**Hand-over note, customer visit: handling robot for hose cells**

The customer builds assembly and test cells for hoses and sells them through dealers. He wants a six-axis robot arm on its own pedestal, with a hand that picks up hoses. Volume: 1,500 a year.

**Work**
- Payload is 20 kg including the hand, with its centre up to 100 mm ahead of the flange and 100 mm off its axis. Reach to the wrist centre is 1,811 mm.
- Hard stops put 590 N on the flange.
- Axis speeds from the base up: 195, 175, 180, 360, 360 and 550°/s. Repeatability ±0.1 mm.
- The base makes a full turn. The wrist bends at least 120° each way with the hand's lines fitted.
- The hoses are 11 mm with a crimped 15 mm ferrule. The grip must hold 70 N along the hose.
- The hand must find the work. The cell must be able to check that the hand hasn't been knocked out of place.

**Site**
- Fenced, dusty workshop with a concrete floor and 6 bar air. IP54.
- Footprint within 800 × 800 mm, shoulder axis 900 to 1,100 mm above the floor, under 500 kg complete.
- His cabinet stays. It has six 200 V servo outputs, 90 V brake outputs, 5 V for encoders and 24 V, on two cables with size 16 B plugs. It allows 1 kW on average.

**Dealers**
- They fit hands of their own, so the arm must bring eight inputs, eight outputs and one air line forward. Loose lines snag on hoses; he has had enough of that.
- Dealers must be able to change worn lines without opening a gear room.

**Money**
- Works cost €15,000 without the cabinet, and €250,000 for all tooling.
- We are a machine works. We cut spur gears, but have no machine for bevel gears.

The designer's answer:

**1. The shoulder sets the limits**

The worst hold is the arm stretched level. With estimated link masses, J2 carries 9.81 × (57 × 0.40 + 33 × 0.90 + 20 × 1.37 + 5 × 1.70 + 20 × 1.88) ≈ 1,236 Nm. The last term is the payload, with the wrist bent so that its centre lies farthest out. The other axes follow in the same way, J4 to J6 with the payload alone:

| Axis | Static need, Nm | Rated / peak, Nm | Motor rpm at full speed / limit |
|---|---|---|---|
| J1 | none | 980 / 2,450 | 4,061 / 4,500 |
| J2 | 1,236 | 1,225 / 3,060 | 4,247 / 4,500 |
| J3 | 408 | 412 / 1,030 | 4,230 / 5,000 |
| J4 | 44 | 72 / 170 | 5,564 / 6,000 |
| J5 | 63 | 72 / 170 | 5,564 / 6,000 |
| J6 | 20 | 38 / 110 | 5,903 / 6,000 |

J1 only accelerates. It turns about 200 kg·m² at full stretch, so its peak torque reaches 195°/s in 0.28 s. With 590 N at the flange, J2 needs 590 × 1.76 + 867 ≈ 1,910 Nm and J3 about 770 Nm, both below peak.

**2. A plain serial arm, with the J3 motor at the elbow**

The links are 150 mm forward, 790 mm up the arm, then 250 mm up and 835 mm forward: 150 + 790 + √(250² + 835²) = 1,811.6 mm.

A parallel link could keep the J3 motor at the shoulder. That motor weighs 4.4 kg, so the link would save only 4.4 × 9.81 × 0.79 = 34 Nm at J2. It would add a second arm and limit the swing to the rear. A balancer would relieve J2 more, but costs money and room behind the shoulder. I leave out both. That leaves J2 with no static reserve, so it must get the next larger reducer, which costs money and weight at the shoulder.

**3. Bought cycloidal reducers for J1 to J3**

Their own bearings carry the joints. J1 and J2 share a 130 mm, 10 Nm motor. A 90 mm motor at J1 would give 4 Nm × 125 = 500 Nm, half the reducer's rating. J4 to J6 share a 60 mm motor, with tapped flange holes at J5 and J6, so six axes need three motor sizes, which helps cost and dealers' stock. Every motor has a brake, so the arm can rest without current.

**4. Keep the wrist open for the hand's lines**

Lines outside the forearm would snag, so they run through it, in a passage of 50 mm at the spindle, the wrist and the flange.

The usual way to drive such a wrist is a nest of hollow shafts from motors behind the elbow. Round a 50 mm hole, every shaft, bearing and seal grows. I put the J5 and J6 motors inside the forearm instead. They add 3.4 kg, about 19 Nm at J3, and their cables must cross J4.

The head hangs on a single cheek, which leaves the other side open. One-tooth hypoid pinions drive rings of 60, 60 and 50 teeth, because, after a 22:34 spur pair, one step gives the rest of the ratio and leaves J4's ring open in the middle. A 48:40 bevel pair turns the hollow flange. We can't cut these gears, so a gear maker supplies them. At an assumed efficiency of 0.6, J4 and J5 get 1.3 × 60 × 34/22 × 0.6 = 72 Nm.

J6's torque also reacts on J5 through the bevels. That makes J5's need 20 × 9.81 × (0.20 + 1.2 × 0.10) = 63 Nm.

Each ring and bevel sits on its own shim, ground for 0.02 mm of backlash. At J5's mean tooth radius of 41 mm, that is 0.05 mm at the flange. Crossed-roller bearings carry J4, J5 and J6. With the load's centre farthest out, 590 N tilts them with about 515, 155 and 100 Nm.

**5. Iron up to the elbow, aluminium beyond**

One kilogram in the middle of the forearm costs J2 13 Nm, which it doesn't have. From the elbow casing on, the housings are A356. The upper arm is a cored ductile-iron box with 7 mm walls. Taken as 140 × 92 mm, its waist sees 27 MPa at J2's peak torque, so stiffness decides, and iron is over twice as stiff as aluminium.

J2's buffer meets a stop 2° beyond each end of the range. Its 32 mm pin of 42CrMo4 takes 15.6 kN at about 49 mm, or 240 MPa, from the drive's peak torque alone. At 175°/s the stretched arm brings about ½ × 158 × 3.05² = 740 J, and the sleeve's 5 mm wall takes up at most 15.6 × 5 = 78 J at that force, so a buffer with a longer stroke must be worked out, and one for J3 too, where a sleeve with the same wall meets about ½ × 35 × 3.14² = 170 J. The pin stands 32 mm deep in a boss that ties the arm's two walls together.

**6. Cables that twist rather than coil**

A coil round the base would need room for 370° of travel. The harness runs up the J1 axis through a 52 mm pipe, tied 550 mm apart, and takes 185°/0.55 m = 336° a metre. Motor feeds and tool signals cross there as fine single cores.

The hand's lines are a 4 mm hose and eight thin wires. J4 and J6 twist them by 650° over 1.42 m. They plug into a 19-pole socket and an air union at the elbow, where dealers connect their own hands. The J5 and J6 motor cables part in the motor box. Both harnesses change without opening a gear room.

**7. A toggle hand for the ferrule**

A 25 mm cylinder pulls a crosshead with 220 N. Links leaning 18° turn each half into 110/tan 18° = 339 N at the finger's tail, and the levers of 45 and 96 mm leave 159 N at the ferrule. A direct pull would need three times the piston area.

In 90° V jaws at a friction of 0.2, this holds 4 × 112 × 0.2 ≈ 90 N. An inductive probe finds the work. The hand checks its own place against a switch on the pedestal. Two off-centre dowels let it fit one way only.

**8. A hollow pedestal**

A 344 mm box column with 10 mm walls lifts the base 445 mm and the shoulder axis to 970 mm. The 700 × 670 mm floor plate takes four M16 anchors.

**Making**
- *Large housings:* sand-cast with 1.5° draft and about 3 mm on machined faces. Dies for the seven aluminium castings would use up the tooling money, and the forearm needs a core anyway.
- *Motor covers:* two ABS mouldings, 3 mm thick. Their side holes are drilled in a jig, which saves slides in the moulds. Steel sleeves bear the screws' preload.
- *Pedestal:* cut plate, welded. The top plate has 2 mm extra and is faced after welding.
- *Brackets and boxes:* laser-cut and bent, without tools of their own.
- *Spur gears:* 16MnCr5, hobbed and case-hardened.
- *Spindle, hub, flange and pipe:* turned, with hardened and ground seal tracks.
- *Hand:* welded aluminium plate with milled fingers.

**Assembly and service**
1. Weld and face the pedestal; bolt it to the floor plate.
2. Join turret, J1 reducer, base and pipe from below; set them on the pedestal's dowels.
3. Add the J1 motor, J2 drive and upper arm.
4. Build forearm, wrist and gearbox on the bench, and grind the gear shims.
5. Join them to the elbow casing and hang it on the arm.
6. Thread the arm's harnesses; fit the hand, its lines and the covers.

Twelve M10 × 1 plugs serve grease and oil. Two eyebolts lift the arm, folded and off its pedestal. The rear one bears about 190 kg; an M10 eye may take only 170 kg on a slanted sling, so this one is M12, good for 240 kg. The front one bears about 70 kg and is M10.

**Check against the brief**
- *20 kg at 1,811 mm:* reach met. J2 misses its continuous rating by about 1% with the load's centre farthest out. J1 and J4 to J6 hold; J3 has only 1% in hand on estimated masses, so its need must be worked out again from weighed parts.
- *590 N at the flange:* met by the drives' peak torques at the flange's centre; missed with the load's centre farthest out, where J5 needs 590 × 0.32 = 189 Nm against 170. Its motor can hold that, with 189/(60 × 34/22) = 2.0 Nm of the 170/(60 × 34/22 × 0.6) = 3.1 Nm it gives at peak; its hypoid set and pinion bearings must be rated for 189 Nm. Bearing life to be tested.
- *Speeds:* met for each axis alone. J5 also turns J6's gears, so with J5 at full speed J6 may be held to 127°/s.
- *±0.1 mm:* to be tested.
- *Full turn; 120° bend:* met, ±185° and ±140°. Near 140° the cloth hood over the cylinder can brush the forearm, so with this hand the control must end J5's range before they touch, but above 120°.
- *No loose lines:* met along the forearm and wrist; missed at the shoulder and elbow, where the sleeved harnesses loop outside the arm. Both loops need closed jackets of coated cloth, round arm and harness, that no hose can get behind; whether they follow the full swing of J2 and J3 has to be tested, and their weight counts at both.
- *70 N grip:* 90 N calculated; friction to be tested.
- *Finding the work, checking the hand:* the probe for the work is drawn, to be tested; the hand's check stays open until the steel target below replaces the switch.
- *Inputs, outputs, air; line changes:* met; 8 + 8 signals and two supply wires need 18 of the socket's 19 poles, and the air has its union. The twisted lines are wear parts, and J5 bends the hand's on only some 25 mm; life to be tested.
- *Cabinet plugs and supply:* met for the arm and hand; missed for the pedestal's switch, which needs a third, three-core cable. A fixed steel target must take the switch's place, for the hand's own probe to sense. It can't stand on the switch's bracket, which the jaws hit when J5 bends 24° toward the pedestal from the pose drawn; a clear place has to be worked out, and how small a shift the target shows has to be tested.
- *IP54; 1 kW average:* to be tested. Motors, plugs and gear rooms are sealed one by one; the covers are not.
- *Footprint, shoulder height, mass:* met, 700 × 673 mm within 800 × 800, 970 mm within 900 to 1,100, and an estimated 443 kg against 500.
- *€15,000 and €250,000:* not costed. Shared motors, sand castings, only two moulds and no balancer serve them, but quotes for drives, castings and moulds must settle both before release.
- *1,500 a year:* not shown. Ten sand castings an arm make 15,000 a year; foundry and machine hours have to be worked out for them.

**Still to be drawn**

The model below doesn't have these changes yet:
- *Needed before release:* J2's reducer, the buffers of J2 and J3, J5's hypoid set, the loop jackets and the steel target.

design.py (build123d, millimetres) builds the pieces and their assembly, and ends with product, the parts list, where each made piece names the folder of its shop programs. Part 1 of 6:

FILE: design.py
"""Six-axis hollow-wrist handling robot, 20 kg at 1811 mm, on its pedestal and with its hand.

Each link is drawn in its own frame as it lies in the reference pose (upper arm upright, forearm level):
x forward, y to the left, z up. An outline across X is given in (y, z), across Y in (x, z), across Z in (x, y);
a third number is the radius of that corner.
"""
import functools
import math
from dataclasses import dataclass, field, replace

from build123d import *


# ---------------------------------------------------------------- axes and pose
SHOULDER_X, SHOULDER_Z, ARM_LENGTH, ELBOW_RISE, FOREARM_LENGTH, FLANGE_X = 150, 525, 790, 250, 835, 100
POSE = {"J1": -94, "J2": 7, "J3": -79, "J4": 0, "J5": 0, "J6": 0}
RANGE = {"J1": (-185, 185), "J2": (-100, 160), "J3": (-90, 220), "J4": (-200, 200), "J5": (-140, 140), "J6": (-450, 450)}
DRAFT = math.tan(math.radians(1.5))
STOCK = 3  # on cast faces that are machined
PLAY = 0.04  # off every spigot
SHEET, STRIP = 2, 3  # covers, brackets; the cut edges of sheets, plates and castings are broken 0.3 on a belt or by hand before they are coated
SEAL_WASHER, SHIM, SHIM_STOCK = 1, 0.5, 0.8
NIP = 0.1  # a clamped bearing ring stands proud by this
PRESSURE_ANGLE, STUB = math.radians(20), 0.8  # STUB: the addendum of hypoid and bevel teeth, in modules

# ---------------------------------------------------------------- screws
PITCH = {3: 0.5, 4: 0.7, 5: 0.8, 6: 1, 8: 1.25, 10: 1.5, 12: 1.75, 16: 2, 20: 2.5}
CLEARANCE = {3: 3.4, 4: 4.5, 5: 5.5, 6: 6.6, 8: 9, 10: 11, 12: 13.5, 16: 18, 20: 22}
COUNTERBORE = {3: 6.5, 4: 8, 5: 10, 6: 11, 8: 15, 10: 18, 12: 20, 16: 32}
CAP_HEAD = {3: (5.5, 2.5), 4: (7, 3), 5: (8.5, 4), 6: (10, 5), 8: (13, 6), 10: (16, 8), 12: (18, 10), 16: (24, 14), 20: (30, 17)}
BUTTON_HEAD = {4: (7.6, 2.5), 5: (9.5, 3), 6: (10.5, 4), 8: (14, 5)}
CLINCH = {4: (5.4, 7.9, 2), 5: (6.4, 8.7, 2), 6: (8.7, 11, 4)}  # shank, body, height
SCREW_NAMES = {"ISO4762": "Cap screw", "ISO7380": "Button screw", "DIN908": "Sealing plug"}
PLUG, PLUG_PITCH, PLUG_COLLAR, PLUG_SEAT = (10, 8), 1, (14, 3), 15  # DIN 908 M10x1, tightened on a DIN 7603 ring in a spot face
PLANES = {"X": Plane.YZ, "Y": Plane.XZ, "Z": Plane.XY}
CENTRE = [(0, 0)]


def way(side):
    """The unit vector of "+X", "-Y" and so on."""
    return Vector(*(float(side[0] + "1") * (side[1] == axis) for axis in "XYZ"))


def level(axis, at):
    """The sketch plane across an axis."""
    return Plane(way("+" + axis) * at, PLANES[axis].x_dir, PLANES[axis].z_dir)


def seat(side, at, spot=(0, 0)):
    """A place on a face that looks to that side; its z points out of the face."""
    plane = level(side[1], at)
    return Plane(plane.from_local_coords(spot), plane.x_dir, way(side)).location


def on(side, at, spots=CENTRE):
    return [seat(side, at, spot) for spot in spots]


def sunk(seats, depth):
    return [s * Pos(0, 0, -depth) for s in seats]


def polar(radius, angle, centre=(0, 0)):
    return centre[0] + radius * math.cos(math.radians(angle)), centre[1] + radius * math.sin(math.radians(angle))


def ring(circle, count, start=0, centre=(0, 0)):
    return [polar(circle / 2, start + k * 360 / count, centre) for k in range(count)]


def grid(us, vs):
    return [(u, v) for u in us for v in vs]


def rect(u0, u1, v0, v1, radius=0):
    return [(u0, v0, radius), (u1, v0, radius), (u1, v1, radius), (u0, v1, radius)]


def rounded(corners, radius):
    return [(u, v, radius) for u, v in corners]


def on_wall(a, b, share, y):
    """A place on the drafted wall from corner a to corner b of an anticlockwise outline across Y."""
    run = Vector(b[0] - a[0], 0, b[1] - a[1])
    out = Vector(run.Z, 0, -run.X).normalized()
    return Plane(Vector(a[0], y, a[1]) + run * share - out * DRAFT * y, run, out + Vector(0, DRAFT, 0)).location


@dataclass
class Screws:
    """A pattern of like screws; the seats lie under their heads."""
    seats: list
    size: int
    length: int
    standard: str = "ISO4762"
    copies: list = field(default_factory=list)
    rings: list = field(default_factory=list)

    def within(self, place):
        """The same pattern in the frame of a piece that stands at place."""
        return replace(self, seats=[place.inverse() * s for s in self.seats])


def buttons(seats, size, length):
    return Screws(seats, size, length, "ISO7380")


def plugs(faces, sink=PLUG_COLLAR[1] + SEAL_WASHER):
    """Oil and grease plugs, whose rings lie sink under these faces: flush, where the wall allows."""
    return Screws([s * Pos(0, 0, SEAL_WASHER - sink) for s in faces], *PLUG, "DIN908")


@dataclass(frozen=True)
class Motor:
    """An AC servo motor: flange face at z = 0, shaft toward +z."""
    square: int
    flange: int
    corner: int  # the body's corners are cut back to |x| + |y| = corner
    lengths: tuple  # from the flange face to the end of stator, brake and encoder
    spigot: tuple  # diameter, height
    circle: int
    screw: int
    shaft: tuple  # diameter, shoulder, tip
    key: int
    end_screw: int
    sockets: tuple  # power, then encoder: (mouth, diameter)
    out: str  # the way that the plugs come out
    tapped: bool = False  # the flange's holes


@dataclass(frozen=True)
class Reducer:
    """A cycloidal reducer: the case's mounting face at z = 0, the carrier's face toward +z."""
    flange: tuple  # diameter, height
    spigot: tuple  # diameter, depth
    carrier: tuple  # diameter, face
    hole: int
    cranks: int  # circle of the three crankshafts
    o_rings: tuple  # bores, on case and carrier, inside their screws


@dataclass(frozen=True)
class Hypoid:
    """A high-ratio hypoid set with a one-tooth, left-hand pinion. The ring's teeth look toward +z; the pinion lies along x over them, on the side of -x."""
    module: float
    teeth: int
    offset: int  # y of the pinion's axis
    band: tuple  # diameters between which the ring has teeth
    thread: tuple  # x of the two ends of the pinion's tooth

    @property
    def mesh(self):
        """x of the middle of the mesh."""
        return -math.sqrt((sum(self.band) / 4) ** 2 - self.offset ** 2)


# ---------------------------------------------------------------- bought drives
LARGE = Motor(130, 14, 92, (130, 178, 213), (110, 5), 145, 8, (22, 8, 48), 6, 6, (((0, 77, -115), 21), ((0, 77, -160), 15)), "-X")
MEDIUM = Motor(90, 10, 62, (88, 122, 150), (80, 3), 100, 6, (14, 6, 35), 5, 5, (((10, 56, -70), 21), ((10, 56, -105), 15)), "-X")
SMALL = Motor(60, 8, 42, (76, 106, 130), (50, 3), 70, 5, (9, 6, 30), 3, 3, (((14, 40, -36), 18), ((-14, 40, -64), 15)), "-Z")
SMALL_TAPPED = replace(SMALL, tapped=True)
J1_REDUCER = Reducer((250, 60), (199, 6), (180, 65), 81, 124, (200, 100))
J2_REDUCER = Reducer((244, 25), (182, 35), (160, 33), 25, 88, (186, 40))
J3_REDUCER = Reducer((160, 30), (124, 25), (110, 40), 17, 60, (126, 30))
J1_RATIO, J2_RATIO, J3_RATIO = 36.75, 145.6, 141
CARRIER_PLATE, DISC, MAIN_BEARING, CORD = 24, 9, (8, 10), 2.5
J1_MODULE, J1_PINION_TEETH, CENTRE_GEAR_TEETH = 2, 25, 85
WRIST_MODULE, PINION_TEETH, WHEEL_TEETH = 1, 22, 34
J1_CENTRES = J1_MODULE * (J1_PINION_TEETH + CENTRE_GEAR_TEETH) / 2
WRIST_CENTRES = WRIST_MODULE * (PINION_TEETH + WHEEL_TEETH) / 2
J4_GEARS, J5_GEARS = Hypoid(1.5, 60, 40, (116, 150), (-70, -40)), Hypoid(0.9, 60, 25, (72, 93), (-43, -23))
J6_GEARS = replace(J5_GEARS, module=1.1, teeth=50)
HYPOID_PINION = 16  # pitch diameter
BEVEL_MODULE, BEVEL_FACE, BEVEL_BACKLASH, CROSS_TEETH, FLANGE_TEETH = 2, 7.5, 0.02, 48, 40
# Each hypoid ring and each bevel sits on a shim of its own, ground at assembly to between 0.2 and 0.8 for 0.02 of backlash.
# 0.01 of shim changes it by 0.007 in a hypoid set and by 0.005 in the bevel pair; wear is taken up in the same way.
GEAR_SHIMS = {"J4 ring": (80.2, 110), "J5 ring": (70.2, 82), "J6 ring": (22.2, 33), "Cross bevel": (25.2, 33), "Flange bevel": (55.2, 76)}  # bore, outside

# ---------------------------------------------------------------- pedestal, from the base's underside
TOP_PLATE, FOOT_PLATE, FLOOR_PLATE = (450, 470, 18), (500, 540, 20), (700, 670, 25)
TOP_STOCK = 2  # faced off the top plate after welding
TOP_TOOLING = on("-Z", -TOP_PLATE[2], grid((-70, 70), (-70, 70)))  # they hold it for facing, and vent the welded column
COLUMN, COLUMN_WALL, COLUMN_FOOT = 344, 10, -400
FLOOR_TOP = COLUMN_FOOT - FOOT_PLATE[2]
PEDESTAL_HEIGHT = FLOOR_PLATE[2] - FLOOR_TOP
PANEL, PANEL_Z, WINDOW = (250, 352), -204, (190, 290)
PANEL_Y = -COLUMN / 2 - SHEET
SIDES = [Rot(0, 0, 90 * k) for k in range(4)]
PANEL_SCREWS = buttons(on("-Y", PANEL_Y, [(x, PANEL_Z + z) for x, z in grid((-112, 0, 112), (-161, 0, 161)) if x or z]), 6, 10)
GROMMET_SEAT, GROMMET_HOLE = seat("-Y", PANEL_Y, (-14, -237)), 20
FOOT_SCREWS = Screws(on("+Z", COLUMN_FOOT, grid((-218, 218), (-232, 232))), 20, 40)
ANCHOR_SPOTS, ANCHOR_SLEEVE = grid((-312, 312), (-298, 298)), (50, 65)
BRACKET_X, BRACKET_Y, BRACKET_RISE, BRACKET_LEDGE = (-182, -130), (-338, -174), 34, 30  # its front rises at 45 degrees from BRACKET_RISE
BRACKET_SCREWS = Screws(on("+Z", STRIP, grid((-155,), (-206, -184))), 6, 16)
BRACKET_POST, RIB_X = (-296, -254, 116), (-158, -152)
BRACKET_RIB = [(-304, STRIP), (-215, STRIP), (-215, 40, 3), (-238, 64, 3), (-304, 64, 3)]
LEDGE_AT = Pos(sum(BRACKET_X) / 2, BRACKET_Y[0], BRACKET_RISE + (BRACKET_X[1] - BRACKET_X[0]) / 2) * Rot(0, -45, 0)
SWITCH_AT, SWITCH, SWITCH_FOOT = LEDGE_AT * Pos(-2, BRACKET_LEDGE / 2 + 3, 0), (50, 25, 12), 8
SWITCH_SCREWS = Screws([SWITCH_AT * s for s in on("+Z", SWITCH_FOOT, grid((-6, 12), (0,)))], 4, 12)
CONDUIT_AT, CONDUIT, CONDUIT_THREAD = seat("+X", BRACKET_X[0], (-270, 100)), 16.6, (16, 1.5)

# ---------------------------------------------------------------- base
FOOT, FOOT_HEIGHT, FOOT_SEAT, BASE_WALL = 343, 22, 20, 14
BASE_ROWS = [(-STOCK, 171), (226, 146), (232, 143), (235, 137)]  # height, radius
BASE_STRETCH, BASE_REAR, BASE_CEILING, BASE_BOSS = 14, -147, 215, (214, 243)
REAR_BOX, REAR_WINDOW = (130, 207), (-100, 100, 45, 185)
TURRET_Z = 305
J1_AT = seat("-Z", TURRET_Z)
BASE_TOP = TURRET_Z - J1_REDUCER.carrier[1]
BASE_SCREWS = Screws(on("+Z", FOOT_SEAT, grid((-150, 150), (-150, 150))), 16, 35)
BASE_DOWELS = on("+Z", 0, [(-158, -110), (158, 110)])
BASE_TOOLING = on("-Z", 0, grid((-116, 116), (-161, 161)))  # holes that hold it on the mill
RIM_LUG, RIM_TOP = [(-139, 35), (-139, 72), (-100, 108), (-75, 90), (-95, 35)], 242
J1_STOP_SEATS = on("+Z", RIM_TOP, [polar(136, angle) for angle in (140, 155, -140, -155)])  # for the optional stops that narrow J1's range
J1_CARRIER_SCREWS = Screws(on("-Z", BASE_CEILING, ring(142, 9, 10)), 12, 40)
PIPE, PIPE_BORE, PIPE_TOP, PIPE_FLANGE = 60, 52, 366, (98, 8)
PIPE_FOOT = BASE_CEILING - PIPE_FLANGE[1]
PIPE_CIRCLE = 84
PIPE_SCREWS = Screws(on("-Z", PIPE_FOOT, ring(PIPE_CIRCLE, 4, 45)), 6, 20)
# J1's grease goes in at the base's rear, rises round the pipe and through the reducer, and drives the old out at the turret's plugs
GREASE_WELL, GREASE_RISER, GREASE_RISER_SPOT, GREASE_WAY = (92, 3), (8, 15), (-39, -12), 103  # diameter and depth, twice; place; length
BASE_PLUG = plugs(on("-X", -145, [(GREASE_RISER_SPOT[1], 224)]))
SLEEVE_WAIST, SLEEVE_HOLE = 72, 10  # in the reducer's input sleeve, they lead the grease to the discs
BASE_STAY_AT = Rot(0, 0, -45)
BASE_STAY_SCREWS = Screws([BASE_STAY_AT * s for s in on("-Z", PIPE_FOOT - STRIP, grid((35,), (-23, 23)))], 5, 10)
WAIST_BUNDLE, ARM_BUNDLE, MOTOR_BUNDLE, TOOL_BUNDLE, ARCH_SLEEVE = 21, 23, 8, 6, 42  # diameters
BASE_TIE_Z, TURRET_TIE_Z = 42, 592  # both on the J1 axis: the straight stretch between them takes its twist
TIE_NOTCH, TIE_END = (9, 3), 11  # length and depth of the notches that a cable tie lies in; from there to the tongue's end
PLATE_X = BASE_REAR - STRIP
PLATE_SCREWS = Screws(on("-X", PLATE_X, grid((-108, 108), (38, 194))), 6, 12)
POWER_AT, SIGNAL_AT, BATTERY_AT = on("-X", PLATE_X, [(-72, 112), (-14, 112), (62, 132)])
AIR_AT, EARTH_AT = on("-X", PLATE_X, [(38, 62), (78, 60)])
EARTH_BAR_AT, EARTH_BAR, EARTH_BAR_FOOT = seat("+X", BASE_REAR, (18, 130)), (12, 60, 16), 3
EARTH_BAR_SCREWS = Screws([EARTH_BAR_AT * s for s in on("+Z", EARTH_BAR_FOOT, grid((0,), (-36, 36)))], 4, 8)
CONNECTOR_HOLES, CONNECTOR_WINDOW = grid((-16, 16), (-51.5, 51.5)), (35, 86)  # heavy-duty housing, size 16 B
CONNECTOR_SCREWS = Screws([at * s for at in (POWER_AT, SIGNAL_AT) for s in on("+Z", 5, CONNECTOR_HOLES)], 4, 10)
BATTERY_SCREWS = Screws([BATTERY_AT * s for s in on("+Z", 7, grid((-27, 27), (-32, 32)))], 4, 12)
BATTERY_CAP_SCREWS = Screws([BATTERY_AT * s for s in on("+Z", 12, [(-14, 0), (14, 0)])], 4, 12)
CELL, CELL_SPOTS = (33, 61), [(0, -18), (0, 18)]
CELL_SEATS = [seat(side, 8 - k * CELL[1], spot) for side, spot, rows in zip(("+Z", "-Z"), CELL_SPOTS, ((1, 2), (0, 1))) for k in rows]  # in series
HOOD_X, HOOD_HALF, HOOD_TOP = (-340, PLATE_X - 1), 130, 214
HOOD_SCREWS = buttons([s for side in ("-Y", "+Y") for s in on(side, way(side).Y * HOOD_HALF, [(-168, 55), (-168, 170)])], 5, 8)

# ---------------------------------------------------------------- turret
DECK, DECK_TOP, PAD_TOP, PAD_HALF, PAD_END = 258, 362, 368, 80, 180
J2_FACE, J2_MOTOR_FACE, J2_BOSS = -95, 31, 248
SHOULDER = (SHOULDER_X, SHOULDER_Z)
TOWER_FRONT = [(197, 368), (242, 475), (242, 577), (200, 622)]
TOWER_REAR = 58
TOWER_SIDE = [(-83, 700), (-83, 470), (-68, 375, 150), (-42, 280)]  # (y, z): the tower's side sweeps down from the shoulder's flange
# Under the J1 motor the foot swells out as a corbel: z, front x, rear x, end y, half width there, and the radius of its nose.
CORBEL = [(TURRET_Z - 7, 150, -100, 131, 26, 60), (318, 160, -102, 149, 27, 50), (345, 172, -104, PAD_END - 0.5, 84, 14)]
FLARE = [(-30, 238), (-60, 245), (-84, 262)]  # y, and the x to which the front wall swells there to meet the flange's rim
SEAM = [(33, 700), (33, 520), (97, 368), (97, 280)]  # (y, z) of the cover's rim
J1_MOTOR_AT = seat("-Z", PAD_TOP, (0, J1_CENTRES))
J2_AT = seat("-Y", J2_FACE, SHOULDER)
J2_MOTOR_AT = seat("-Y", J2_MOTOR_FACE, SHOULDER)
J1_CASE_SCREWS = Screws(on("-Z", 256, [spot for spot in ring(228, 16, 11.25) if spot[1] < 105]), 10, 65)
CENTRE_GEAR_Z, CENTRE_BEARING_Z, GEAR_CHAMBER = (320, 337), 339, (180, 341)
CENTRE_GEAR_SCREWS = Screws(on("+Z", 331, ring(86, 6)), 5, 16)
J1_MOTOR_SCREWS = Screws(on("+Z", PAD_TOP + LARGE.flange, ring(LARGE.circle, 4, 45, (0, J1_CENTRES))), 8, 25)
J2_MOTOR_SCREWS = Screws(on("+Y", J2_MOTOR_FACE + LARGE.flange, ring(LARGE.circle, 4, 45, SHOULDER)), 8, 25)
J2_CASE_SCREWS = Screws(on("-Y", J2_FACE - 14, ring(216, 16, 11.25, SHOULDER)), 10, 25)
EYE_SEATS = on("+Z", 633, [(SHOULDER_X + 40, -55), (SHOULDER_X - 40, -55)])
# The arm is slung by both eyes, without its pedestal and folded to J2 -50, J3 -80, J4 180, a sling on each side of the forearm.
# Its centre of mass then hangs 53 under the line through the two rings; the rear eye bears 190 kg and is M12, the front one bears 70 and is M10.
REAR_EYE_SEAT = seat("+Z", 578, (-100, -17))
EYE_PILLAR = [(330, -124, -68, -52), (420, -119, -79, -40), (581, -116, -84, -34)]  # z, rear x, front x, side y
FORWARD_STOP, FORWARD_STOP_Y = (120, 191, 303, 368), (-90, -56)  # the upper arm's buffer meets this lug with J2 at 162
REAR_STOP_AT, REAR_STOP = seat("+Z", 356, (-45, -92)), (40, 106)  # and this post at -102
REAR_STOP_SCREW = Screws([REAR_STOP_AT * Pos(0, 0, 22)], 12, 40)
J1_DOG_SEATS = on("-Z", TURRET_Z, grid((145,), (-15, 15)))  # for the dog of the optional J1 stops
PIPE_SEAL, BOOT_SEAT = (PIPE, 75, 8), 5
BOOT_BORE, BOOT_WALL = 36, 2  # the bundle fills a third of the boot, whose neck is tied to the stay with it, so nothing turns in the neck
BOOT_NECK, BAND = WAIST_BUNDLE + 2 * BOOT_WALL, (7.6, 1.8)
TRANSPORT_SPOTS, TRANSPORT_BOSS, TRANSPORT_BOSS_Y = [(-60, 324), (60, 324)], 36, (-127, 144)
TRANSPORT_SCREWS = Screws(on("+Y", 192, TRANSPORT_SPOTS), 12, 80)
TURRET_PLUGS = plugs(on("+Y", PAD_END, [(0, 352)]) + on("-Y", 1 - DECK / 2, [(0, 326)]) + on("+Z", TOWER_FRONT[-1][1] - 1, [(SHOULDER_X, -14)]))
TURRET_STAY_SCREWS = Screws(on("+Z", PAD_TOP + STRIP, [(-58, -18), (-58, 18)]), 6, 12)
TURRET_TOOLING = on("-Z", TURRET_Z, [polar(108, 225), polar(108, 157.5), polar(108, 292.5)])  # holes that hold it on the mill
LUG_TOP, LUG_X, LUG_TIE_Y = 345, -148, -65
TIE_PLATE_SCREWS = Screws(on("+Z", LUG_TOP + STRIP, [(LUG_X, 4), (LUG_X, 24)]), 6, 12)
COVER_WALL, COVER_RADIUS, SHUT_OFF = 3, 16, math.tan(math.radians(4))
LIMITER = 12  # steel sleeves in the moulded covers bear the screws' preload
SHOULDER_COVER = [(-92, 368), *TOWER_FRONT, (88, 622, 10), (56, 654), (-58, 654), (-92, 620)]
SHOULDER_COVER_Y, SHOULDER_BEVEL = 256, 48
SHOULDER_COVER_SCREWS = buttons([on_wall(*TOWER_FRONT[1:3], 0.42, 47), on_wall(*TOWER_FRONT[:2], 0.45, 90),
                                 on_wall(SHOULDER_COVER[-1], SHOULDER_COVER[0], 0.85, 100), on_wall(*SHOULDER_COVER[4:6], 0.45, 47)], 6, 12)
SPARE_COVER_SCREW = buttons([on_wall(*SHOULDER_COVER[6:8], 0.5, 47)], 6, 12)  # with a nut, for a user's cable clip
KNOB_SEAT = on_wall(*SHOULDER_COVER[6:8], 0.5, J1_CENTRES)

# ---------------------------------------------------------------- upper arm, from the J2 axis
ARM_INNER, ARM_PARTING, ARM_OUTER, ARM_WALL = J2_FACE - J2_REDUCER.carrier[1], -138, -220, 7
ARM_ROWS = [(ARM_PARTING, 116, 75, 85), (-165, 113, 74, 83), (-190, 107, 72, 79), (-210, 99, 67, 74), (ARM_OUTER - 2, 90, 58, 66)]  # y, shoulder radius, half width, elbow radius
ARM_WAIST, CORE_HOLES = (215, 670), (290, 450, 610)
ARM_TOOLING = on("-Y", ARM_OUTER, [(0, z) for z in CORE_HOLES])  # holes that hold it on the mill
ELBOW_SPOT = (0, ARM_LENGTH)
J3_FACE = -75
J3_OUTPUT = J3_FACE - J3_REDUCER.carrier[1]
SHOULDER_FLOOR, ELBOW_FLOOR = -153, -141
J2_CARRIER_SCREWS = Screws(on("-Y", SHOULDER_FLOOR, [polar(62, a + 20 * k) for a in (30, 150, 270) for k in range(-2, 3)]), 10, 40)
J2_POST_SCREWS = Screws(on("-Y", SHOULDER_FLOOR, ring(76, 3, 30)), 12, 40)
PULLER_SEATS = on("-Y", SHOULDER_FLOOR, [polar(62, angle) for angle in (210, 330)])  # a puller draws the arm off the carrier by these
J3_CARRIER_SCREWS = Screws(on("-Y", ELBOW_FLOOR, ring(80, 12, 0, ELBOW_SPOT)), 8, 40)
ARM_PLUGS = plugs(on("-Y", SHOULDER_FLOOR) + on("-Y", ELBOW_FLOOR, [ELBOW_SPOT]), 0.5)
ARM_CAP_SCREWS = buttons(on("-Y", ARM_OUTER - SHEET, ring(122, 4, 45, ELBOW_SPOT)), 4, 10)
HARNESS_COVER_Z, HARNESS_COVER_Y = (170, 650), -262
COVER_TIE_HOLES = on("-Y", HARNESS_COVER_Y, grid((-11, 11), (255, 555)))  # for a user's cable ties; clear of the bends
HARNESS_COVER_SCREWS = Screws(on("-Y", ARM_OUTER - SHEET, grid((-41, 41), (215, 590))), 6, 10)
CLAMP_PLACES = [Pos(0, ARM_OUTER, 125) * Rot(0, 180, 0), Pos(0, ARM_OUTER, 712)]
CLAMP_ANGLE, CLAMP_TONGUE = 30, 51
CLAMP_HOLES = Screws(on("-Y", -STRIP, [(-23, -20), (23, -20)]), 6, 10)
CLAMP_SCREWS = Screws([at * s for at in CLAMP_PLACES for s in CLAMP_HOLES.seats], 6, 10)
# Each buffer is a polyurethane sleeve on a steel pin, which stands in a bored boss that ties the arm's two walls together.
# J2's peak torque presses on it with 15.6 kN: 240 MPa of bending in the pin, 200 MPa on the bore. The screw only keeps the pin in
STOP_PIN, STOP_SOCKET, STOP_HEAD, STOP_SINK = 32, 32, (36, 3), 9
STOP_BOSS = [(58, 0), (56, 40), (30, 78), (30, 86)]  # diameter, depth
BUFFER_SEAT, BUFFER = seat("+Y", ARM_INNER - 2, (0, 200)), (42, 58)
ELBOW_STOP_RADIUS = 105
ELBOW_BUFFER_SEAT, ELBOW_BUFFER = seat("+Y", ARM_INNER - 2, (0, ARM_LENGTH - ELBOW_STOP_RADIUS)), (42, 30)
BUFFER_SCREW = Screws([BUFFER_SEAT * Pos(0, 0, BUFFER[1] - STOP_SINK)], 8, 100)
ELBOW_BUFFER_SCREW = Screws([ELBOW_BUFFER_SEAT * Pos(0, 0, ELBOW_BUFFER[1] - STOP_SINK)], 8, 70)

# ---------------------------------------------------------------- elbow casing, from the J3 axis
CASING = [(-88, -86, 40), (70, -86, 60), (155, 10, 30), (155, 110, 5), (70, 125, 10), (-50, 125, 20), (-88, 80, 30)]
CASING_POCKET = rounded([(82, -28), (143, 26), (143, 84), (82, 84)], 8)
CASING_SIDE, DECK_X, DECK_Y, DECK_Z = 12, (80, 204), (-97, 126), (94, 130)
J3_AT = seat("-Y", J3_FACE)
J3_MOTOR_AT = seat("-Y", CASING_SIDE) * Rot(0, 0, -90)
J3_CASE_SCREWS = Screws(on("-Y", J3_FACE - 23, ring(145, 16)), 6, 35)
J3_MOTOR_SCREWS = Screws(on("+Y", CASING_SIDE + MEDIUM.flange, ring(MEDIUM.circle, 4, 45)), 6, 20)
CASING_PLUGS = plugs(on("-Z", -85, [(0, -25)]))
ELBOW_STOP_AT, ELBOW_STOP = seat("-Y", J3_FACE, polar(ELBOW_STOP_RADIUS, 25)), (45, 47)  # meets the elbow buffer with J3 at -91 and 221
ELBOW_STOP_SCREW = Screws([ELBOW_STOP_AT * Pos(0, 0, 18)], 12, 40)
SPARE_STOP_SCREWS = buttons(on("-Y", J3_FACE - STOCK, [(108, 5), (138, 13)]), 6, 12)  # blank the holes for a dog that narrows J3's range
CASING_EQUIPMENT = on("+Z", 125, grid((-30, 30), (-55, -5)))
ELBOW_COVER, ELBOW_COVER_Y = [(-76, -84), (62, -84), (62, 84), (-76, 84)], (CASING_SIDE + 4, 168)
ELBOW_COVER_SCREWS = buttons([on_wall(*ELBOW_COVER[:2], 0.55, 27), on_wall(*ELBOW_COVER[2:], 0.45, 27)], 6, 12)
BOX_X, BOX_Y, BOX_Z = (66, DECK_X[1]), 154, (-66, 97)  # its front lies flush in a rebate of the deck
BOX_LIP, BOX_APRON = (122, DECK_Z[1]), (112, -48, 40)  # the lip's rear x and top; rear x, edge y and top of the apron under the harness
CABLE_GROOVE = (106, 120, 113)  # from x to x, and its floor: the wrist motors' cable passes behind the box's top here
HARNESS_SPOT, HARNESS_TIE_Y = (182, 60), -12
HARNESS_PLATE_SCREWS = Screws(on("+Y", CASING_SIDE + STRIP, [(84, -51), (84, -36)]), 6, 12)
BOX_FLOOR_SCREWS = buttons(on("-Z", BOX_Z[0], [(100, 32), (180, 32)]), 5, 8)
BOX_SIDE_SCREW = buttons(on("+Y", DECK_Y[1] + SHEET, [(178, 109)]), 5, 8)
FITTING_AT, FITTING, FITTING_REACH = seat("+Y", BOX_Y, (96, 45)), 48, (74, 62)
FITTING_BORE, INSERT_X = 36, (30, 42)
INSERT_AT = FITTING_AT * seat("-X", -INSERT_X[0], (0, FITTING_REACH[0]))  # a rubber insert grips the tool lines just behind their plugs
FITTING_SCREWS = Screws([FITTING_AT * s for s in on("+Z", 5, grid((-23, 23), (-23, 23)))], 4, 10)
TOOL_AIR_AT, TOOL_SOCKET_AT = FITTING_AT * Pos(0, 8, 0), FITTING_AT * Pos(0, -10, 0)  # under the conduit elbow
SOCKET_THREAD, SOCKET_FLATS, SOCKET_MOUTH, SOCKET_NUT = (12, 1), 14, 8, 3  # 19-pole push-pull panel socket

# ---------------------------------------------------------------- J4 gearbox, from the J4 axis above J3
GEARBOX_X, GEARBOX_KNEE, GEARBOX_FOOT = (85, 224), 185, DECK_Z[1] - ELBOW_RISE
GEARBOX = rounded([(38, 101), (-38, 101), (-101, 43), (-101, -46), (-95, -112), (99, -112), (101, -46), (101, 43)], 8)
GEARBOX_NOSE = rounded([(28, 78), (-28, 78), (-78, 31), (-78, -38), (-34, -80), (34, -80), (78, -38), (78, 31)], 6)
EQUIPMENT_SPOTS, EQUIPMENT_Z = grid((94, 139), (-25, 25)), 103  # with the full payload these pads take 4 kg
GEARBOX_SCREWS = Screws(on("-Z", GEARBOX_FOOT - 32, grid((95, 188), (-87, 113))), 8, 45)
GEARBOX_DOWELS = on("-Z", GEARBOX_FOOT, [(141, -80), (141, 113)])
GEARBOX_PLUGS = plugs(on("+Z", EQUIPMENT_Z, [(162, 0)]) + on("+Y", 101, [(140, -21)]))
SIDE_PAD, SIDE_PAD_END = (95, 103, -31, 29), 151
SIGHT_SEAT, SIGHT_BOSS = seat("+Y", 101, (162, 27)), 34
TAG_SEAT = seat("+Y", SIDE_PAD[1], (139, 22))  # for the oil label's screw
FOOT_RIBS, FOOT_RIB_Y, FOOT_RIB_TOP = [(GEARBOX_X[0] - STOCK, 104), (124, 158)], -103, -40
CAP_X, CAP_PILOT, J4_BEARING_X, J4_RING_X, SPINDLE_START, SPINDLE_END = (118, 124, 130), 167, 173, 151, 120, 225
J4_SHAFT_SPOT, J4_SHAFT_LENGTH, DRIVE_SHAFT_LENGTH = (J4_RING_X - HYPOID_PINION / 2, J4_GEARS.offset), 40, 156  # to the needle cups' front faces
J4_MOTOR_ANGLE = 120
J4_MOTOR_SPOT = polar(WRIST_CENTRES, J4_MOTOR_ANGLE, J4_SHAFT_SPOT)
MOTOR_WALL = DECK_Z[1] - DECK_Z[0]  # from a wrist motor's face to the joint face of its gear chamber
CHAMBER, WHEEL_Z, WHEEL_BORE, SHAFT_KEY, LOCK_NUT = (37.5, 27), (-17, -7), 12, (4, -15.5, -1.5), (16, 6)
# At peak torque a hypoid pinion thrusts with up to 6.3 kN and bears sideways with 2.4 kN. A pair of taper roller bearings takes the one,
# clamped by a plate outside and a lock nut inside; a needle cup just behind the tooth takes the other
BEARINGS = {"30202": (15, 26, 35, 23.5), "32905": (25, 34, 42, 12), "6814": (70, 76.5, 90, 10), "7013": (70, 85, 100, 13)}  # bore, between the rings, outside, width
ROLL_CUP, DRIVE_CUP = (20, 26, 12), (18, 24, 12)
SHAFT_SHOULDER = BEARINGS["30202"][3] - NIP
BEARING_PLATE, PLATE_BAR, PLATE_PITCH = (29, 36.5, 5), 19, 25  # bore, outside and thickness at a shaft; width between; from a shaft to its screws
ROLL_PLATE_SPOTS = [polar(PLATE_PITCH, angle, J4_SHAFT_SPOT) for angle in (180, 0)]
ROLL_PLATE_SCREWS = Screws(on("-Z", GEARBOX_FOOT - NIP - BEARING_PLATE[2], ROLL_PLATE_SPOTS), 6, 20)
J4_SHAFT_AT = seat("+Z", GEARBOX_FOOT, J4_SHAFT_SPOT)
J4_MOTOR_AT = seat("+Z", GEARBOX_FOOT - MOTOR_WALL, J4_MOTOR_SPOT)
J4_MOTOR_SCREWS = Screws(on("-Z", GEARBOX_FOOT - MOTOR_WALL - SMALL.flange, ring(SMALL.circle, 4, 45, J4_MOTOR_SPOT)), 5, 16)
J4_OUTER_SCREWS = Screws(on("-X", J4_BEARING_X + 6, ring(148, 10)), 5, 25)
J4_RING_SPOTS = ring(97, 10)
J4_INNER_SCREWS = Screws(on("-X", J4_RING_X + 9, J4_RING_SPOTS), 5, 45)
SPINDLE_SCREWS = Screws(on("-X", 207, ring(94, 10, 18)), 6, 30)
CAP_SCREWS = Screws(on("-X", CAP_X[0], ring(175, 8)), 4, 12)
REAR_PLATE_X = GEARBOX_X[0] - STRIP
REAR_PLATE_SCREWS = buttons(on("-X", REAR_PLATE_X, grid((-93, 93), (41,)) + grid((-82, 82), (-95,))), 5, 12)
GLAND_PLATE_AT, GLAND_REACH = seat("+Y", 98, (104, -36)), (36, 46)
GLAND_PLATE_SCREWS = Screws([GLAND_PLATE_AT * s for s in on("+Z", 4, [(-13, -19), (13, -19)])], 4, 8)
CABLE_BOX_X, CABLE_BOX_Y, CABLE_BOX_Z = (-137, 70), (-67, 50), (-118, 83)
CABLE_BOX_FOOT_SCREWS = Screws(on("-X", REAR_PLATE_X - STRIP, [(-48, -60), (-48, 50)]), 6, 10)
CABLE_BOX_SCREWS = buttons(on("-X", CABLE_BOX_X[0], [(-48, -85), (-48, 50)]), 5, 8)
HOOD_TAB_SCREWS = buttons(on("-X", REAR_PLATE_X - SHEET, [(66, -45)]), 5, 8)
CABLE_BOX_EDGE_SCREWS = buttons(on("-Y", CABLE_BOX_Y[0], grid((-116, 56), (64,))), 5, 8)  # for a user's cable clips

# ---------------------------------------------------------------- forearm
# x; left flat y; top face from y to y, at height z; right flat y, its half height
FOREARM_ROWS = [(SPINDLE_END - 5, 58, 16, -20, 62, -62, 22), (255, 58, 13, -25, 65, -63, 22), (290, 58, 10, -38, 69, -68, 22),
                (315, 58, 8, -54, 72, -78, 22), (352, 58, 6, -90, 75, -101, 21), (372, 58, 6, -99, 75, -109, 20),
                (420, 58, 6, -102, 75, -118, 17), (640, 53, 5, -102, 75, -118, 17)]
FOREARM_WALL, FOREARM_TOP, FOREARM_MOUTH, WRIST_JOINT, CHEEK_EDGE = 7, 75, 608, 631, -22
SIDE_FACE, SIDE_COVER_X, SIDE_OPENING = -95, (346, 580), (372, 570, -67, 67)
SIDE_COVER_SCREWS = Screws(on("-Y", SIDE_FACE - 4, grid((384, 446, 508, 570), (-71, 71)) + grid((360,), (-35, 35))), 4, 12)
ACCESS_PLATE, ACCESS_OPENING = (487, 584, -64, -1), (503, 568, -52, -13)
ACCESS_SCREWS = buttons(on("+Z", FOREARM_TOP + 1, grid((494.5, 576.5), (-56.5, -8.5))), 5, 8)
FOREARM_PLUGS = plugs(on("+Z", FOREARM_TOP, [(614, -52)]), 2)
MOUTH_SCREW = buttons(on("+Y", 53, [(603, -8)]), 8, 12)  # for a user's cable guide
J5_RING_Y, J6_RING_Y = -81, -100  # pitch faces; the rings look at each other, and each pinion passes 1.4 clear of the other's teeth
SHAFT_SPOTS = [(J5_RING_Y - HYPOID_PINION / 2, J5_GEARS.offset), (J6_RING_Y + HYPOID_PINION / 2, -J6_GEARS.offset)]
MOTOR_ANGLES = (23, -13)
MOTOR_SPOTS = [polar(WRIST_CENTRES, angle, spot) for angle, spot in zip(MOTOR_ANGLES, SHAFT_SPOTS)]
J5_SHAFT_AT, J6_SHAFT_AT = on("+X", WRIST_JOINT, SHAFT_SPOTS)
J5_MOTOR_AT, J6_MOTOR_AT = (at * Rot(0, 0, -90) for at in on("+X", WRIST_JOINT - MOTOR_WALL, MOTOR_SPOTS))
WRIST_MOTOR_SCREWS = Screws(on("+X", WRIST_JOINT - CHAMBER[1], [s for spot in MOTOR_SPOTS for s in ring(SMALL.circle, 4, 45, spot)]), 5, 16)
WRIST_FLANGE = 24
WRIST_SCREWS = Screws(on("+X", WRIST_JOINT + WRIST_FLANGE, grid((-72, -31), (-66, 66))), 6, 35)
RIDGE_SCREW = Screws(on("-X", SIDE_COVER_X[1] + 1, [(-108, 0)]), 8, 70)  # closes the joint outside the gear chambers; its head lies under the side cover
WRIST_DOWELS = on("+X", WRIST_JOINT, grid((-54,), (-68, 68)))
WRIST_PLATE_SPOTS = grid((-89,), (-2 * PLATE_PITCH, 0, 2 * PLATE_PITCH))
WRIST_PLATE_SCREWS = Screws(on("-X", WRIST_JOINT - NIP - BEARING_PLATE[2], WRIST_PLATE_SPOTS), 6, 20)
PASSAGE, BUSH, BUSH_COLLAR = 50, (63, 3), (56, 18)
# A rib in the spindle's bore stands in a groove of the bush, and keeps it in when the acetal shrinks in the cold
BUSH_GROOVE, BUSH_FLANK, BUSH_LEAD = (55.4, 10, 15), 0.7, (55, 1.5)  # diameter, from, to; length of a flank; diameter and length of the lead-in
KEEPER_SCREWS = buttons(on("+X", FOREARM_MOUTH, [polar(35, angle) for angle in (-75, 75)]), 5, 8)  # their heads hold the bush's flange
CLOTH, SLEEVE_SWELL, TUCK, TUCKS = 0.5, (52, 61), 13, (-150, -110, -70)  # the sleeve's three tucks pay out 80 mm as J5 bends
TIED = BUSH_COLLAR[0] + CLOTH  # the ties squeeze the cloth to half

# ---------------------------------------------------------------- wrist, from its centre
CHEEK_FACE, CHEEK_RELIEF, CHEEK_RADIUS, CHEEK_PARTING, GEAR_COVER_FACE = -54, -61, 74, -102, -107
SCALLOP = [(-96, 80), (-84, 59), (-64, 42), (-40, 36), (-15, 34)]  # y, and the half height of the cheek's neck there
SCALLOP_END, SCALLOP_RAMP, BUTTRESS_END = -72, 38, -104  # the scallop runs out at this angle onto the round of the cheek
J5_BEARING_Y, HUB_FACE, HUB, HUB_STEP, HUB_PILOT = -63, -52, 125, -72, 48
J5_BEARING_BACK = J5_BEARING_Y - BEARINGS["7013"][3]
HUB_SHOULDER = HUB_STEP + SHIM  # clear of the J5 ring on the thinnest shim, so that the ring always clamps the bearing
CLAMP_RING, CLAMP_RING_Y = 124, (-67.5, -60.5)
CROSS_BEARING_Y, SPLINE = (-50, -70), (22, 20)  # spline DIN 5480 22 x 1 x 20
HUB_END, CROSS_END = CROSS_BEARING_Y[1] - BEARINGS["32905"][3], J6_RING_Y - 5
J5_OUTER_SCREWS = Screws(on("+Y", CLAMP_RING_Y[0] + 3, ring(112, 8)), 4, 12)
J5_RING_SPOTS = ring(59, 12)
J5_INNER_SCREWS = Screws(on("-Y", HUB_STEP - 4, [spot for k, spot in enumerate(J5_RING_SPOTS) if k % 6]), 4, 12)
J5_RING_DOWELS = on("-Y", HUB_SHOULDER, J5_RING_SPOTS[::6])  # in radial slots, as in the flange's bevel: the pilot centres the gear, and they take its torque
GEAR_COVER = [(66, -66, 65), (66, 66, 65), (-32, 66, 66), (-112, 0, 34), (-32, -66, 66)]
GEAR_COVER_SCREWS = Screws(on("-Y", GEAR_COVER_FACE - 4, [polar(57, 22.5 + 45 * k) for k in range(-3, 3)] + [(-80, 0)]), 4, 12)
GEAR_COVER_PLUG = plugs(on("-Y", -117, [(0, 46)]), 0.5)  # seated, its tip stays 2.5 off the J6 ring
HEAD_DISC, HEAD_INNER, HEAD_X, HEAD_RADIUS = 132, -30, (27, 75), 57
HEAD_SCREWS = Screws(on("+Y", HEAD_INNER - 4, [polar(56.5, 70 + 44 * k) for k in range(6)]), 5, 25)
HEAD_DOWEL = on("+Y", HUB_FACE, [polar(56.5, 180)])
HEAD_PLUGS = plugs(on("+Z", HEAD_RADIUS - 1, [(52, 0)]))
GUSSET_Z, GUSSET_FOOT_X = 40, 21
HEAD_REAR_X = HEAD_X[0] - 1
GUSSET_SCREWS = Screws([on_wall((GUSSET_FOOT_X, z + 1), (GUSSET_FOOT_X, z - 1), 0.5, y) for y, z in grid((3, 13), (-GUSSET_Z, GUSSET_Z))], 4, 10)  # for a user's cable guide
HEAD_REAR_SCREW = buttons([on_wall((HEAD_REAR_X, 13), (HEAD_REAR_X, 11), 0.5, 38)], 4, 6)
J6_BEARING_X, REAR_SEAL_X, RETAINER = (59, 69), 33, (108, 88)
FLANGE_START = REAR_SEAL_X + 1  # the flange turns clear of the cable bush behind the seal
RETAINER_SCREWS = Screws(on("+X", RETAINER[1], ring(100, 8, 22.5)), 4, 25)
BEVEL_START = 67.5
BEVEL_SPOTS = ring(62, 8, BEVEL_START)
BEVEL_SCREWS = Screws(on("+X", 77, [spot for k, spot in enumerate(BEVEL_SPOTS) if k % 4]), 4, 25)
BEVEL_DOWELS = on("-X", J6_BEARING_X[0] + NIP, BEVEL_SPOTS[::4])
FLANGE, FLANGE_PILOT, FLANGE_CIRCLE = 80, 76, 64  # hollow tool flange: pilot, 8 x M5 and a dowel
FLANGE_DOWEL = on("+X", FLANGE_X, [polar(FLANGE_CIRCLE / 2, 67.5)])

# ---------------------------------------------------------------- hand
HAND_X, HAND_WALL, HAND_HALF, HAND_BACK, HAND_FRONT = (110, 120), 6, 22, -54, 20
HAND_INNER, WEB_FACE, WEB_HALF = HAND_HALF - HAND_WALL, HAND_BACK + 5, 30
ADAPTER = (98, 86)  # adapter and plate pass the wrist's cheek with J5 at 140
HAND_PLATE, HAND_BORE = rect(-58, 51, -43, 43, 5), FITTING_BORE
ADAPTER_SCREWS = Screws(on("+X", FLANGE_X + 4, ring(FLANGE_CIRCLE, 8)), 5, 12)
HAND_SCREWS = Screws(on("+X", HAND_X[1], grid((-38, 38), (-32, 32))), 8, 20)
HAND_DOWELS = on("+X", HAND_X[0], grid((-38, 38), (15,)))  # off the middle, so that the hand fits one way only
HAND_HEAD_X, SHELF_X, HAND_FOOT_X = 166, (340, 348), (416, 436)
HAND_CHEEK = [(HAND_X[1], WEB_FACE), (HAND_FOOT_X[0], WEB_FACE), (HAND_FOOT_X[0], -33), (330, -33, 40), (275, -22, 40), (HAND_HEAD_X, -22, 6),
              (HAND_HEAD_X, HAND_FRONT), (HAND_X[1], HAND_FRONT)]
HOSE_BUSH_AT, HOSE_BUSH = seat("-Y", HAND_BACK, (258, 0)), (18, 22, 25, 10)  # bore, hole, collar and its height
PROBE_LEAN = 35  # the lead leaves at this angle to y
PROBE_AT = seat("+X", HAND_FOOT_X[1], (-42, 0)) * Rot(0, 0, PROBE_LEAN)
PROBE_HOLDER, PROBE_COLLAR, PROBE_NECK, PROBE_NOSE, PROBE_CAP = (32, 20), (16, 14), (14, 38), (18, 49), (10.5, 54)  # diameter, end
PROBE_THREAD, PROBE_LEAD, PROBE_SLOT = (12, 1), 10, 8
PROBE_SCREWS = Screws(on("-X", HAND_FOOT_X[0] + 5, grid((-42,), (-12, 12))), 3, 25)
VALVE = [(325, WEB_FACE + 1, 2), (405, WEB_FACE + 1, 2), (405, -37, 2), (356, -37), (356, -25, 1), (325, -25, 2)]
VALVE_Z, VALVE_PORT_X, VALVE_INPUT = (-14, HAND_INNER), VALVE[0][0] - 8, (VALVE[3][0], -31, 8)
VALVE_PORTS = grid((-31, -42), (-6, 8))  # socket, supply, and the two outlets
VALVE_SCREWS = buttons(on("+Z", HAND_HALF, [(345, -40), (364, -41.5), (394, -43)]), 5, 12)
TOOL_HOSE = (4, 2.5)  # outside, bore: a stroke of the cylinder takes 5 cm3

# ---------------------------------------------------------------- gripper, from its cylinder's axis; the far finger mirrors the near one
# The rod draws the crosshead back, the links straighten and spread the fingers' tails, and the jaws close with 159 N each.
GRIPPER_Y, GRIPPER_GAP, GRIPPER_HALF, GRIPPER_END = -100, 38, 35, 420
GRIPPER_SIDE = GRIPPER_GAP / 2 + HAND_WALL
CYLINDER_SQUARE, CYLINDER_LENGTH, PISTON, STROKE = rect(-20, 20, -20, 20, 5), 50, (-38, -26), (-2, 8)  # STROKE: from the grip on the hose: shut empty, and open
CYLINDER_PORTS = grid((5,), (-6, 8))
CYLINDER_SCREWS = Screws(on("-X", SHELF_X[0] - CYLINDER_LENGTH, ring(40, 4, 45)), 5, 60)
FINGER_X, FINGER_Z, FINGER_WIDTH, TAIL = (352, 514), (18, 34), GRIPPER_GAP - 0.4, (388, 9.8)  # TAIL: its end and its width
TAIL_PIN, PIVOT = ((x, sum(FINGER_Z) / 2) for x in (360, 405))
LINK, LINK_WIDTH, LINK_LEAN = 20, 12, 18
CROSSHEAD_PIN = polar(LINK, LINK_LEAN - 90, TAIL_PIN)
LINK_BOLT, LINK_BUSH = (4, 25), (6, 10)  # two bolts clamp each pair of links onto hardened bushes, which turn in tail and crosshead
PIVOT_BOLT = (8, 50, 6, 11, 13, 5.5)  # ISO 7379: shoulder and its length, thread and its length, head and its height
JAW_X, JAW_Y, JAW_GAP, HOSE_Y = (448, 512), -50, 4, -38
JAW_SPOTS = [*grid((452, 505), (-10, 10)), (sum(JAW_X) / 2, -36)]

JAW_SCREWS = Screws(on("+Z", HAND_WALL, JAW_SPOTS), 6, 16)  # on the jaw plate
FAR_JAW_SCREWS = Screws(on("-Z", 0, JAW_SPOTS), 6, 16)
HOSE, FERRULE = 11, (15, 63)
HOSE_SEAT = seat("+X", 490, (HOSE_Y, 0))
HOSE_KNEE = Pos(0, 0, 116) * Rot(0, 15, 0)
# A hood of coated cloth keeps dirt off the cylinder and its hoses. Its rows: x along the hem, height over it, half width, depth of its folds.
WRAP = [(-142, 12, 13, 0), (-136, 20, 18, 0.3), (-126, 28, 22, 0.7), (-108, 39, 25, 1), (-86, 47, 27, 1), (-60, 53, 28, 1), (-40, 51, 27.5, 0.8), (-26, 47, 24.5, 0.6), (-17, 42, 19.5, 0.4), (-10, 34, 15, 0.2), (-6, 25, 12, 0)]
WRAP_CLOTH, WRAP_FOLDS, WRAP_TWIST, WRAP_BRIM, WRAP_TRIM = 1, 5, 3, 182, 4  # WRAP_TWIST: degrees of a fold for each mm along x
WRAP_AT, WRAP_TIE_X = Pos(SHELF_X[0] - 0.5, 3, 0) * Rot(0, 0, -20), (325, 329.8)  # the hem runs along the x of WRAP_AT
WRAP_CLAMP, WRAP_WASHER = rect(168, 196, -HAND_HALF, HAND_HALF, 3), (4.3, 9, 0.8)  # the strip pinches the brim until it sits on its washers
WRAP_WASHERS = on("-Y", HAND_BACK - GRIPPER_Y, grid((176,), (-10, 10)))
WRAP_SCREWS = buttons(sunk(WRAP_WASHERS, -WRAP_WASHER[2] - SHEET), 4, 8)

# ---------------------------------------------------------------- zero marks: a drilled dot on each side of a joint, in line at its zero
ZERO_MARKS = {"base": on("+Z", BASE_ROWS[-1][0], [(0, -130)]),
              "turret": on("-Y", -DECK / 2, [(0, TURRET_Z + 6)]) + on("-X", SHOULDER_X - J2_BOSS / 2, [(-86, SHOULDER_Z)]),
              "upper arm": on("-X", -ARM_ROWS[0][1], [(ARM_PARTING, 0)]) + on("-X", -ARM_ROWS[0][3], [(ARM_PARTING, ARM_LENGTH)]),
              "casing": on("-X", -86.5, [(-66, 0)]), "gearbox": on("+X", GEARBOX_X[1], [(0, -75)]), "forearm": on("-Z", -63, [(230, 0)]),
              "housing": on("-Z", -CHEEK_RADIUS - 0.5, [(0, -58)]), "head": on("-Z", -HEAD_DISC / 2, [(0, -47)]),
              "retainer": on("-Z", -RETAINER[0] / 2, [(84, 0)]), "flange": on("-Z", -FLANGE / 2, [(91.5, 0)])}

# ---------------------------------------------------------------- hardened and ground tracks of the lip seals: diameter, from, to
SEAL_TRACKS = {"pipe": [(PIPE - PLAY, PIPE_TOP - 14, PIPE_TOP)], "spindle": [(70, SPINDLE_START, CAP_X[2]), (115, SPINDLE_END - 15, SPINDLE_END)],
               "hub": [(HUB, HUB_FACE - 8, HUB_FACE)], "flange": [(55, FLANGE_START, REAR_SEAL_X + 7), (FLANGE, RETAINER[1] - 8, RETAINER[1])]}
J4_SEAT, CROSS_SEAT, J6_SEAT, SPINDLE_PILOT, HEAD_PILOT = 79.98, 41.98, 70, 72, 100
GROUND_FITS = {"spindle": [J4_SEAT, SPINDLE_PILOT - PLAY], "flange": [J6_SEAT, FLANGE_PILOT - PLAY],  # ground in one chucking with the tracks
               "hub": [CROSS_SEAT, HUB_PILOT - PLAY / 2, BEARINGS["7013"][0], HEAD_PILOT - 2 * PLAY]}

# ---------------------------------------------------------------- cable clips: z along the screw, y along the bundle
CLIP_BAND, MOTOR_CLIP_RISE = 2, FOREARM_TOP - FOREARM_WALL
ARCH_CLIP_AT = Plane((-98, 0, -90), (1, 0, 0), (0, 1, 0)).location
LOOP_CLIP_AT = Pos(0, 0, 36) * ARCH_CLIP_AT  # grips the lines themselves where they leave the wide sleeve: the pay-out loop's fixed end
BOX_CLIPS = [(ARCH_CLIP_AT, ARCH_SLEEVE), (LOOP_CLIP_AT, TOOL_BUNDLE)]
MOTOR_CLIP_AT = Plane((408, -22, 0), (0, -1, 0), (0, 0, 1)).location

# ---------------------------------------------------------------- frames of the links, as they stand
BASE = Pos(0, 0, PEDESTAL_HEIGHT)
TURRET = BASE * Rot(0, 0, POSE["J1"])
ARM = TURRET * Pos(SHOULDER_X, 0, SHOULDER_Z) * Rot(0, POSE["J2"], 0)
ELBOW = ARM * Pos(0, 0, ARM_LENGTH) * Rot(0, -POSE["J3"], 0)
FOREARM = ELBOW * Pos(0, 0, ELBOW_RISE)
WRIST = FOREARM * Pos(FOREARM_LENGTH, 0, 0)
GRIPPER = WRIST * Pos(0, GRIPPER_Y, 0)
CASING_AT, WRIST_AT = Pos(0, 0, -ELBOW_RISE), Pos(FOREARM_LENGTH, 0, 0)  # in the forearm's frame


# ================================================================ features
CUTS = []


def piece(build):
    """Builds a piece once, and keeps the list of its machined features with it."""
    @functools.cache
    @functools.wraps(build)
    def built(*sizes):
        CUTS.append([])
        part = build(*sizes)
        part.cuts = CUTS.pop()
        return part
    return built


def note(kind, **sizes):
    CUTS[-1].append({"kind": kind, **sizes})


def turn_at(a, b, c):
    """The ways into and out of corner b, and the angle that it turns to the left."""
    into, out = (Vector(b[:2]) - Vector(a[:2])).normalized(), (Vector(c[:2]) - Vector(b[:2])).normalized()
    return into, out, math.atan2(into.cross(out).Z, into.dot(out))


def around(corners):
    return zip(corners[-1:] + corners[:-1], corners, corners[1:] + corners[:1])


def outline(corners):
    """The face inside a list of corners."""
    runs = []
    for a, b, c in around(corners):
        into, out, angle = turn_at(a, b, c)
        corner, radius = Vector(b[:2]), b[2] if len(b) > 2 else 0
        leg, bulge = radius * math.tan(abs(angle) / 2), radius / math.cos(angle / 2) - radius
        runs.append([corner - into * leg, corner + (out - into).normalized() * bulge, corner + out * leg] if radius else [corner])
    edges = []
    for run, following in zip(runs, runs[1:] + runs[:1]):
        if len(run) == 3:
            edges.append(Edge.make_three_point_arc(*run))
        edges.append(Edge.make_line(run[-1], following[0]))
    return Face(Wire(edges))


def inset(corners, by):
    """The same outline, smaller all round."""
    hand = math.copysign(1, sum(turn_at(*three)[2] for three in around(corners)))
    moved = []
    for a, b, c in around(corners):
        into, out, angle = turn_at(a, b, c)
        middle = (into + out) * (hand * by / (1 + math.cos(angle)))
        radius = max(b[2] - by * hand * math.copysign(1, angle), 1) if len(b) > 2 and b[2] else 0
        moved.append((b[0] - middle.Y, b[1] + middle.X, radius))
    return moved


def prism(axis, start, end, corners, mode=Mode.ADD):
    extrude(level(axis, start) * outline(corners), amount=end - start, dir=way("+" + axis), mode=mode)


def lofted(axis, rows, ruled=True, mode=Mode.ADD):
    loft([level(axis, at) * outline(corners) for at, corners in rows], ruled=ruled, mode=mode)
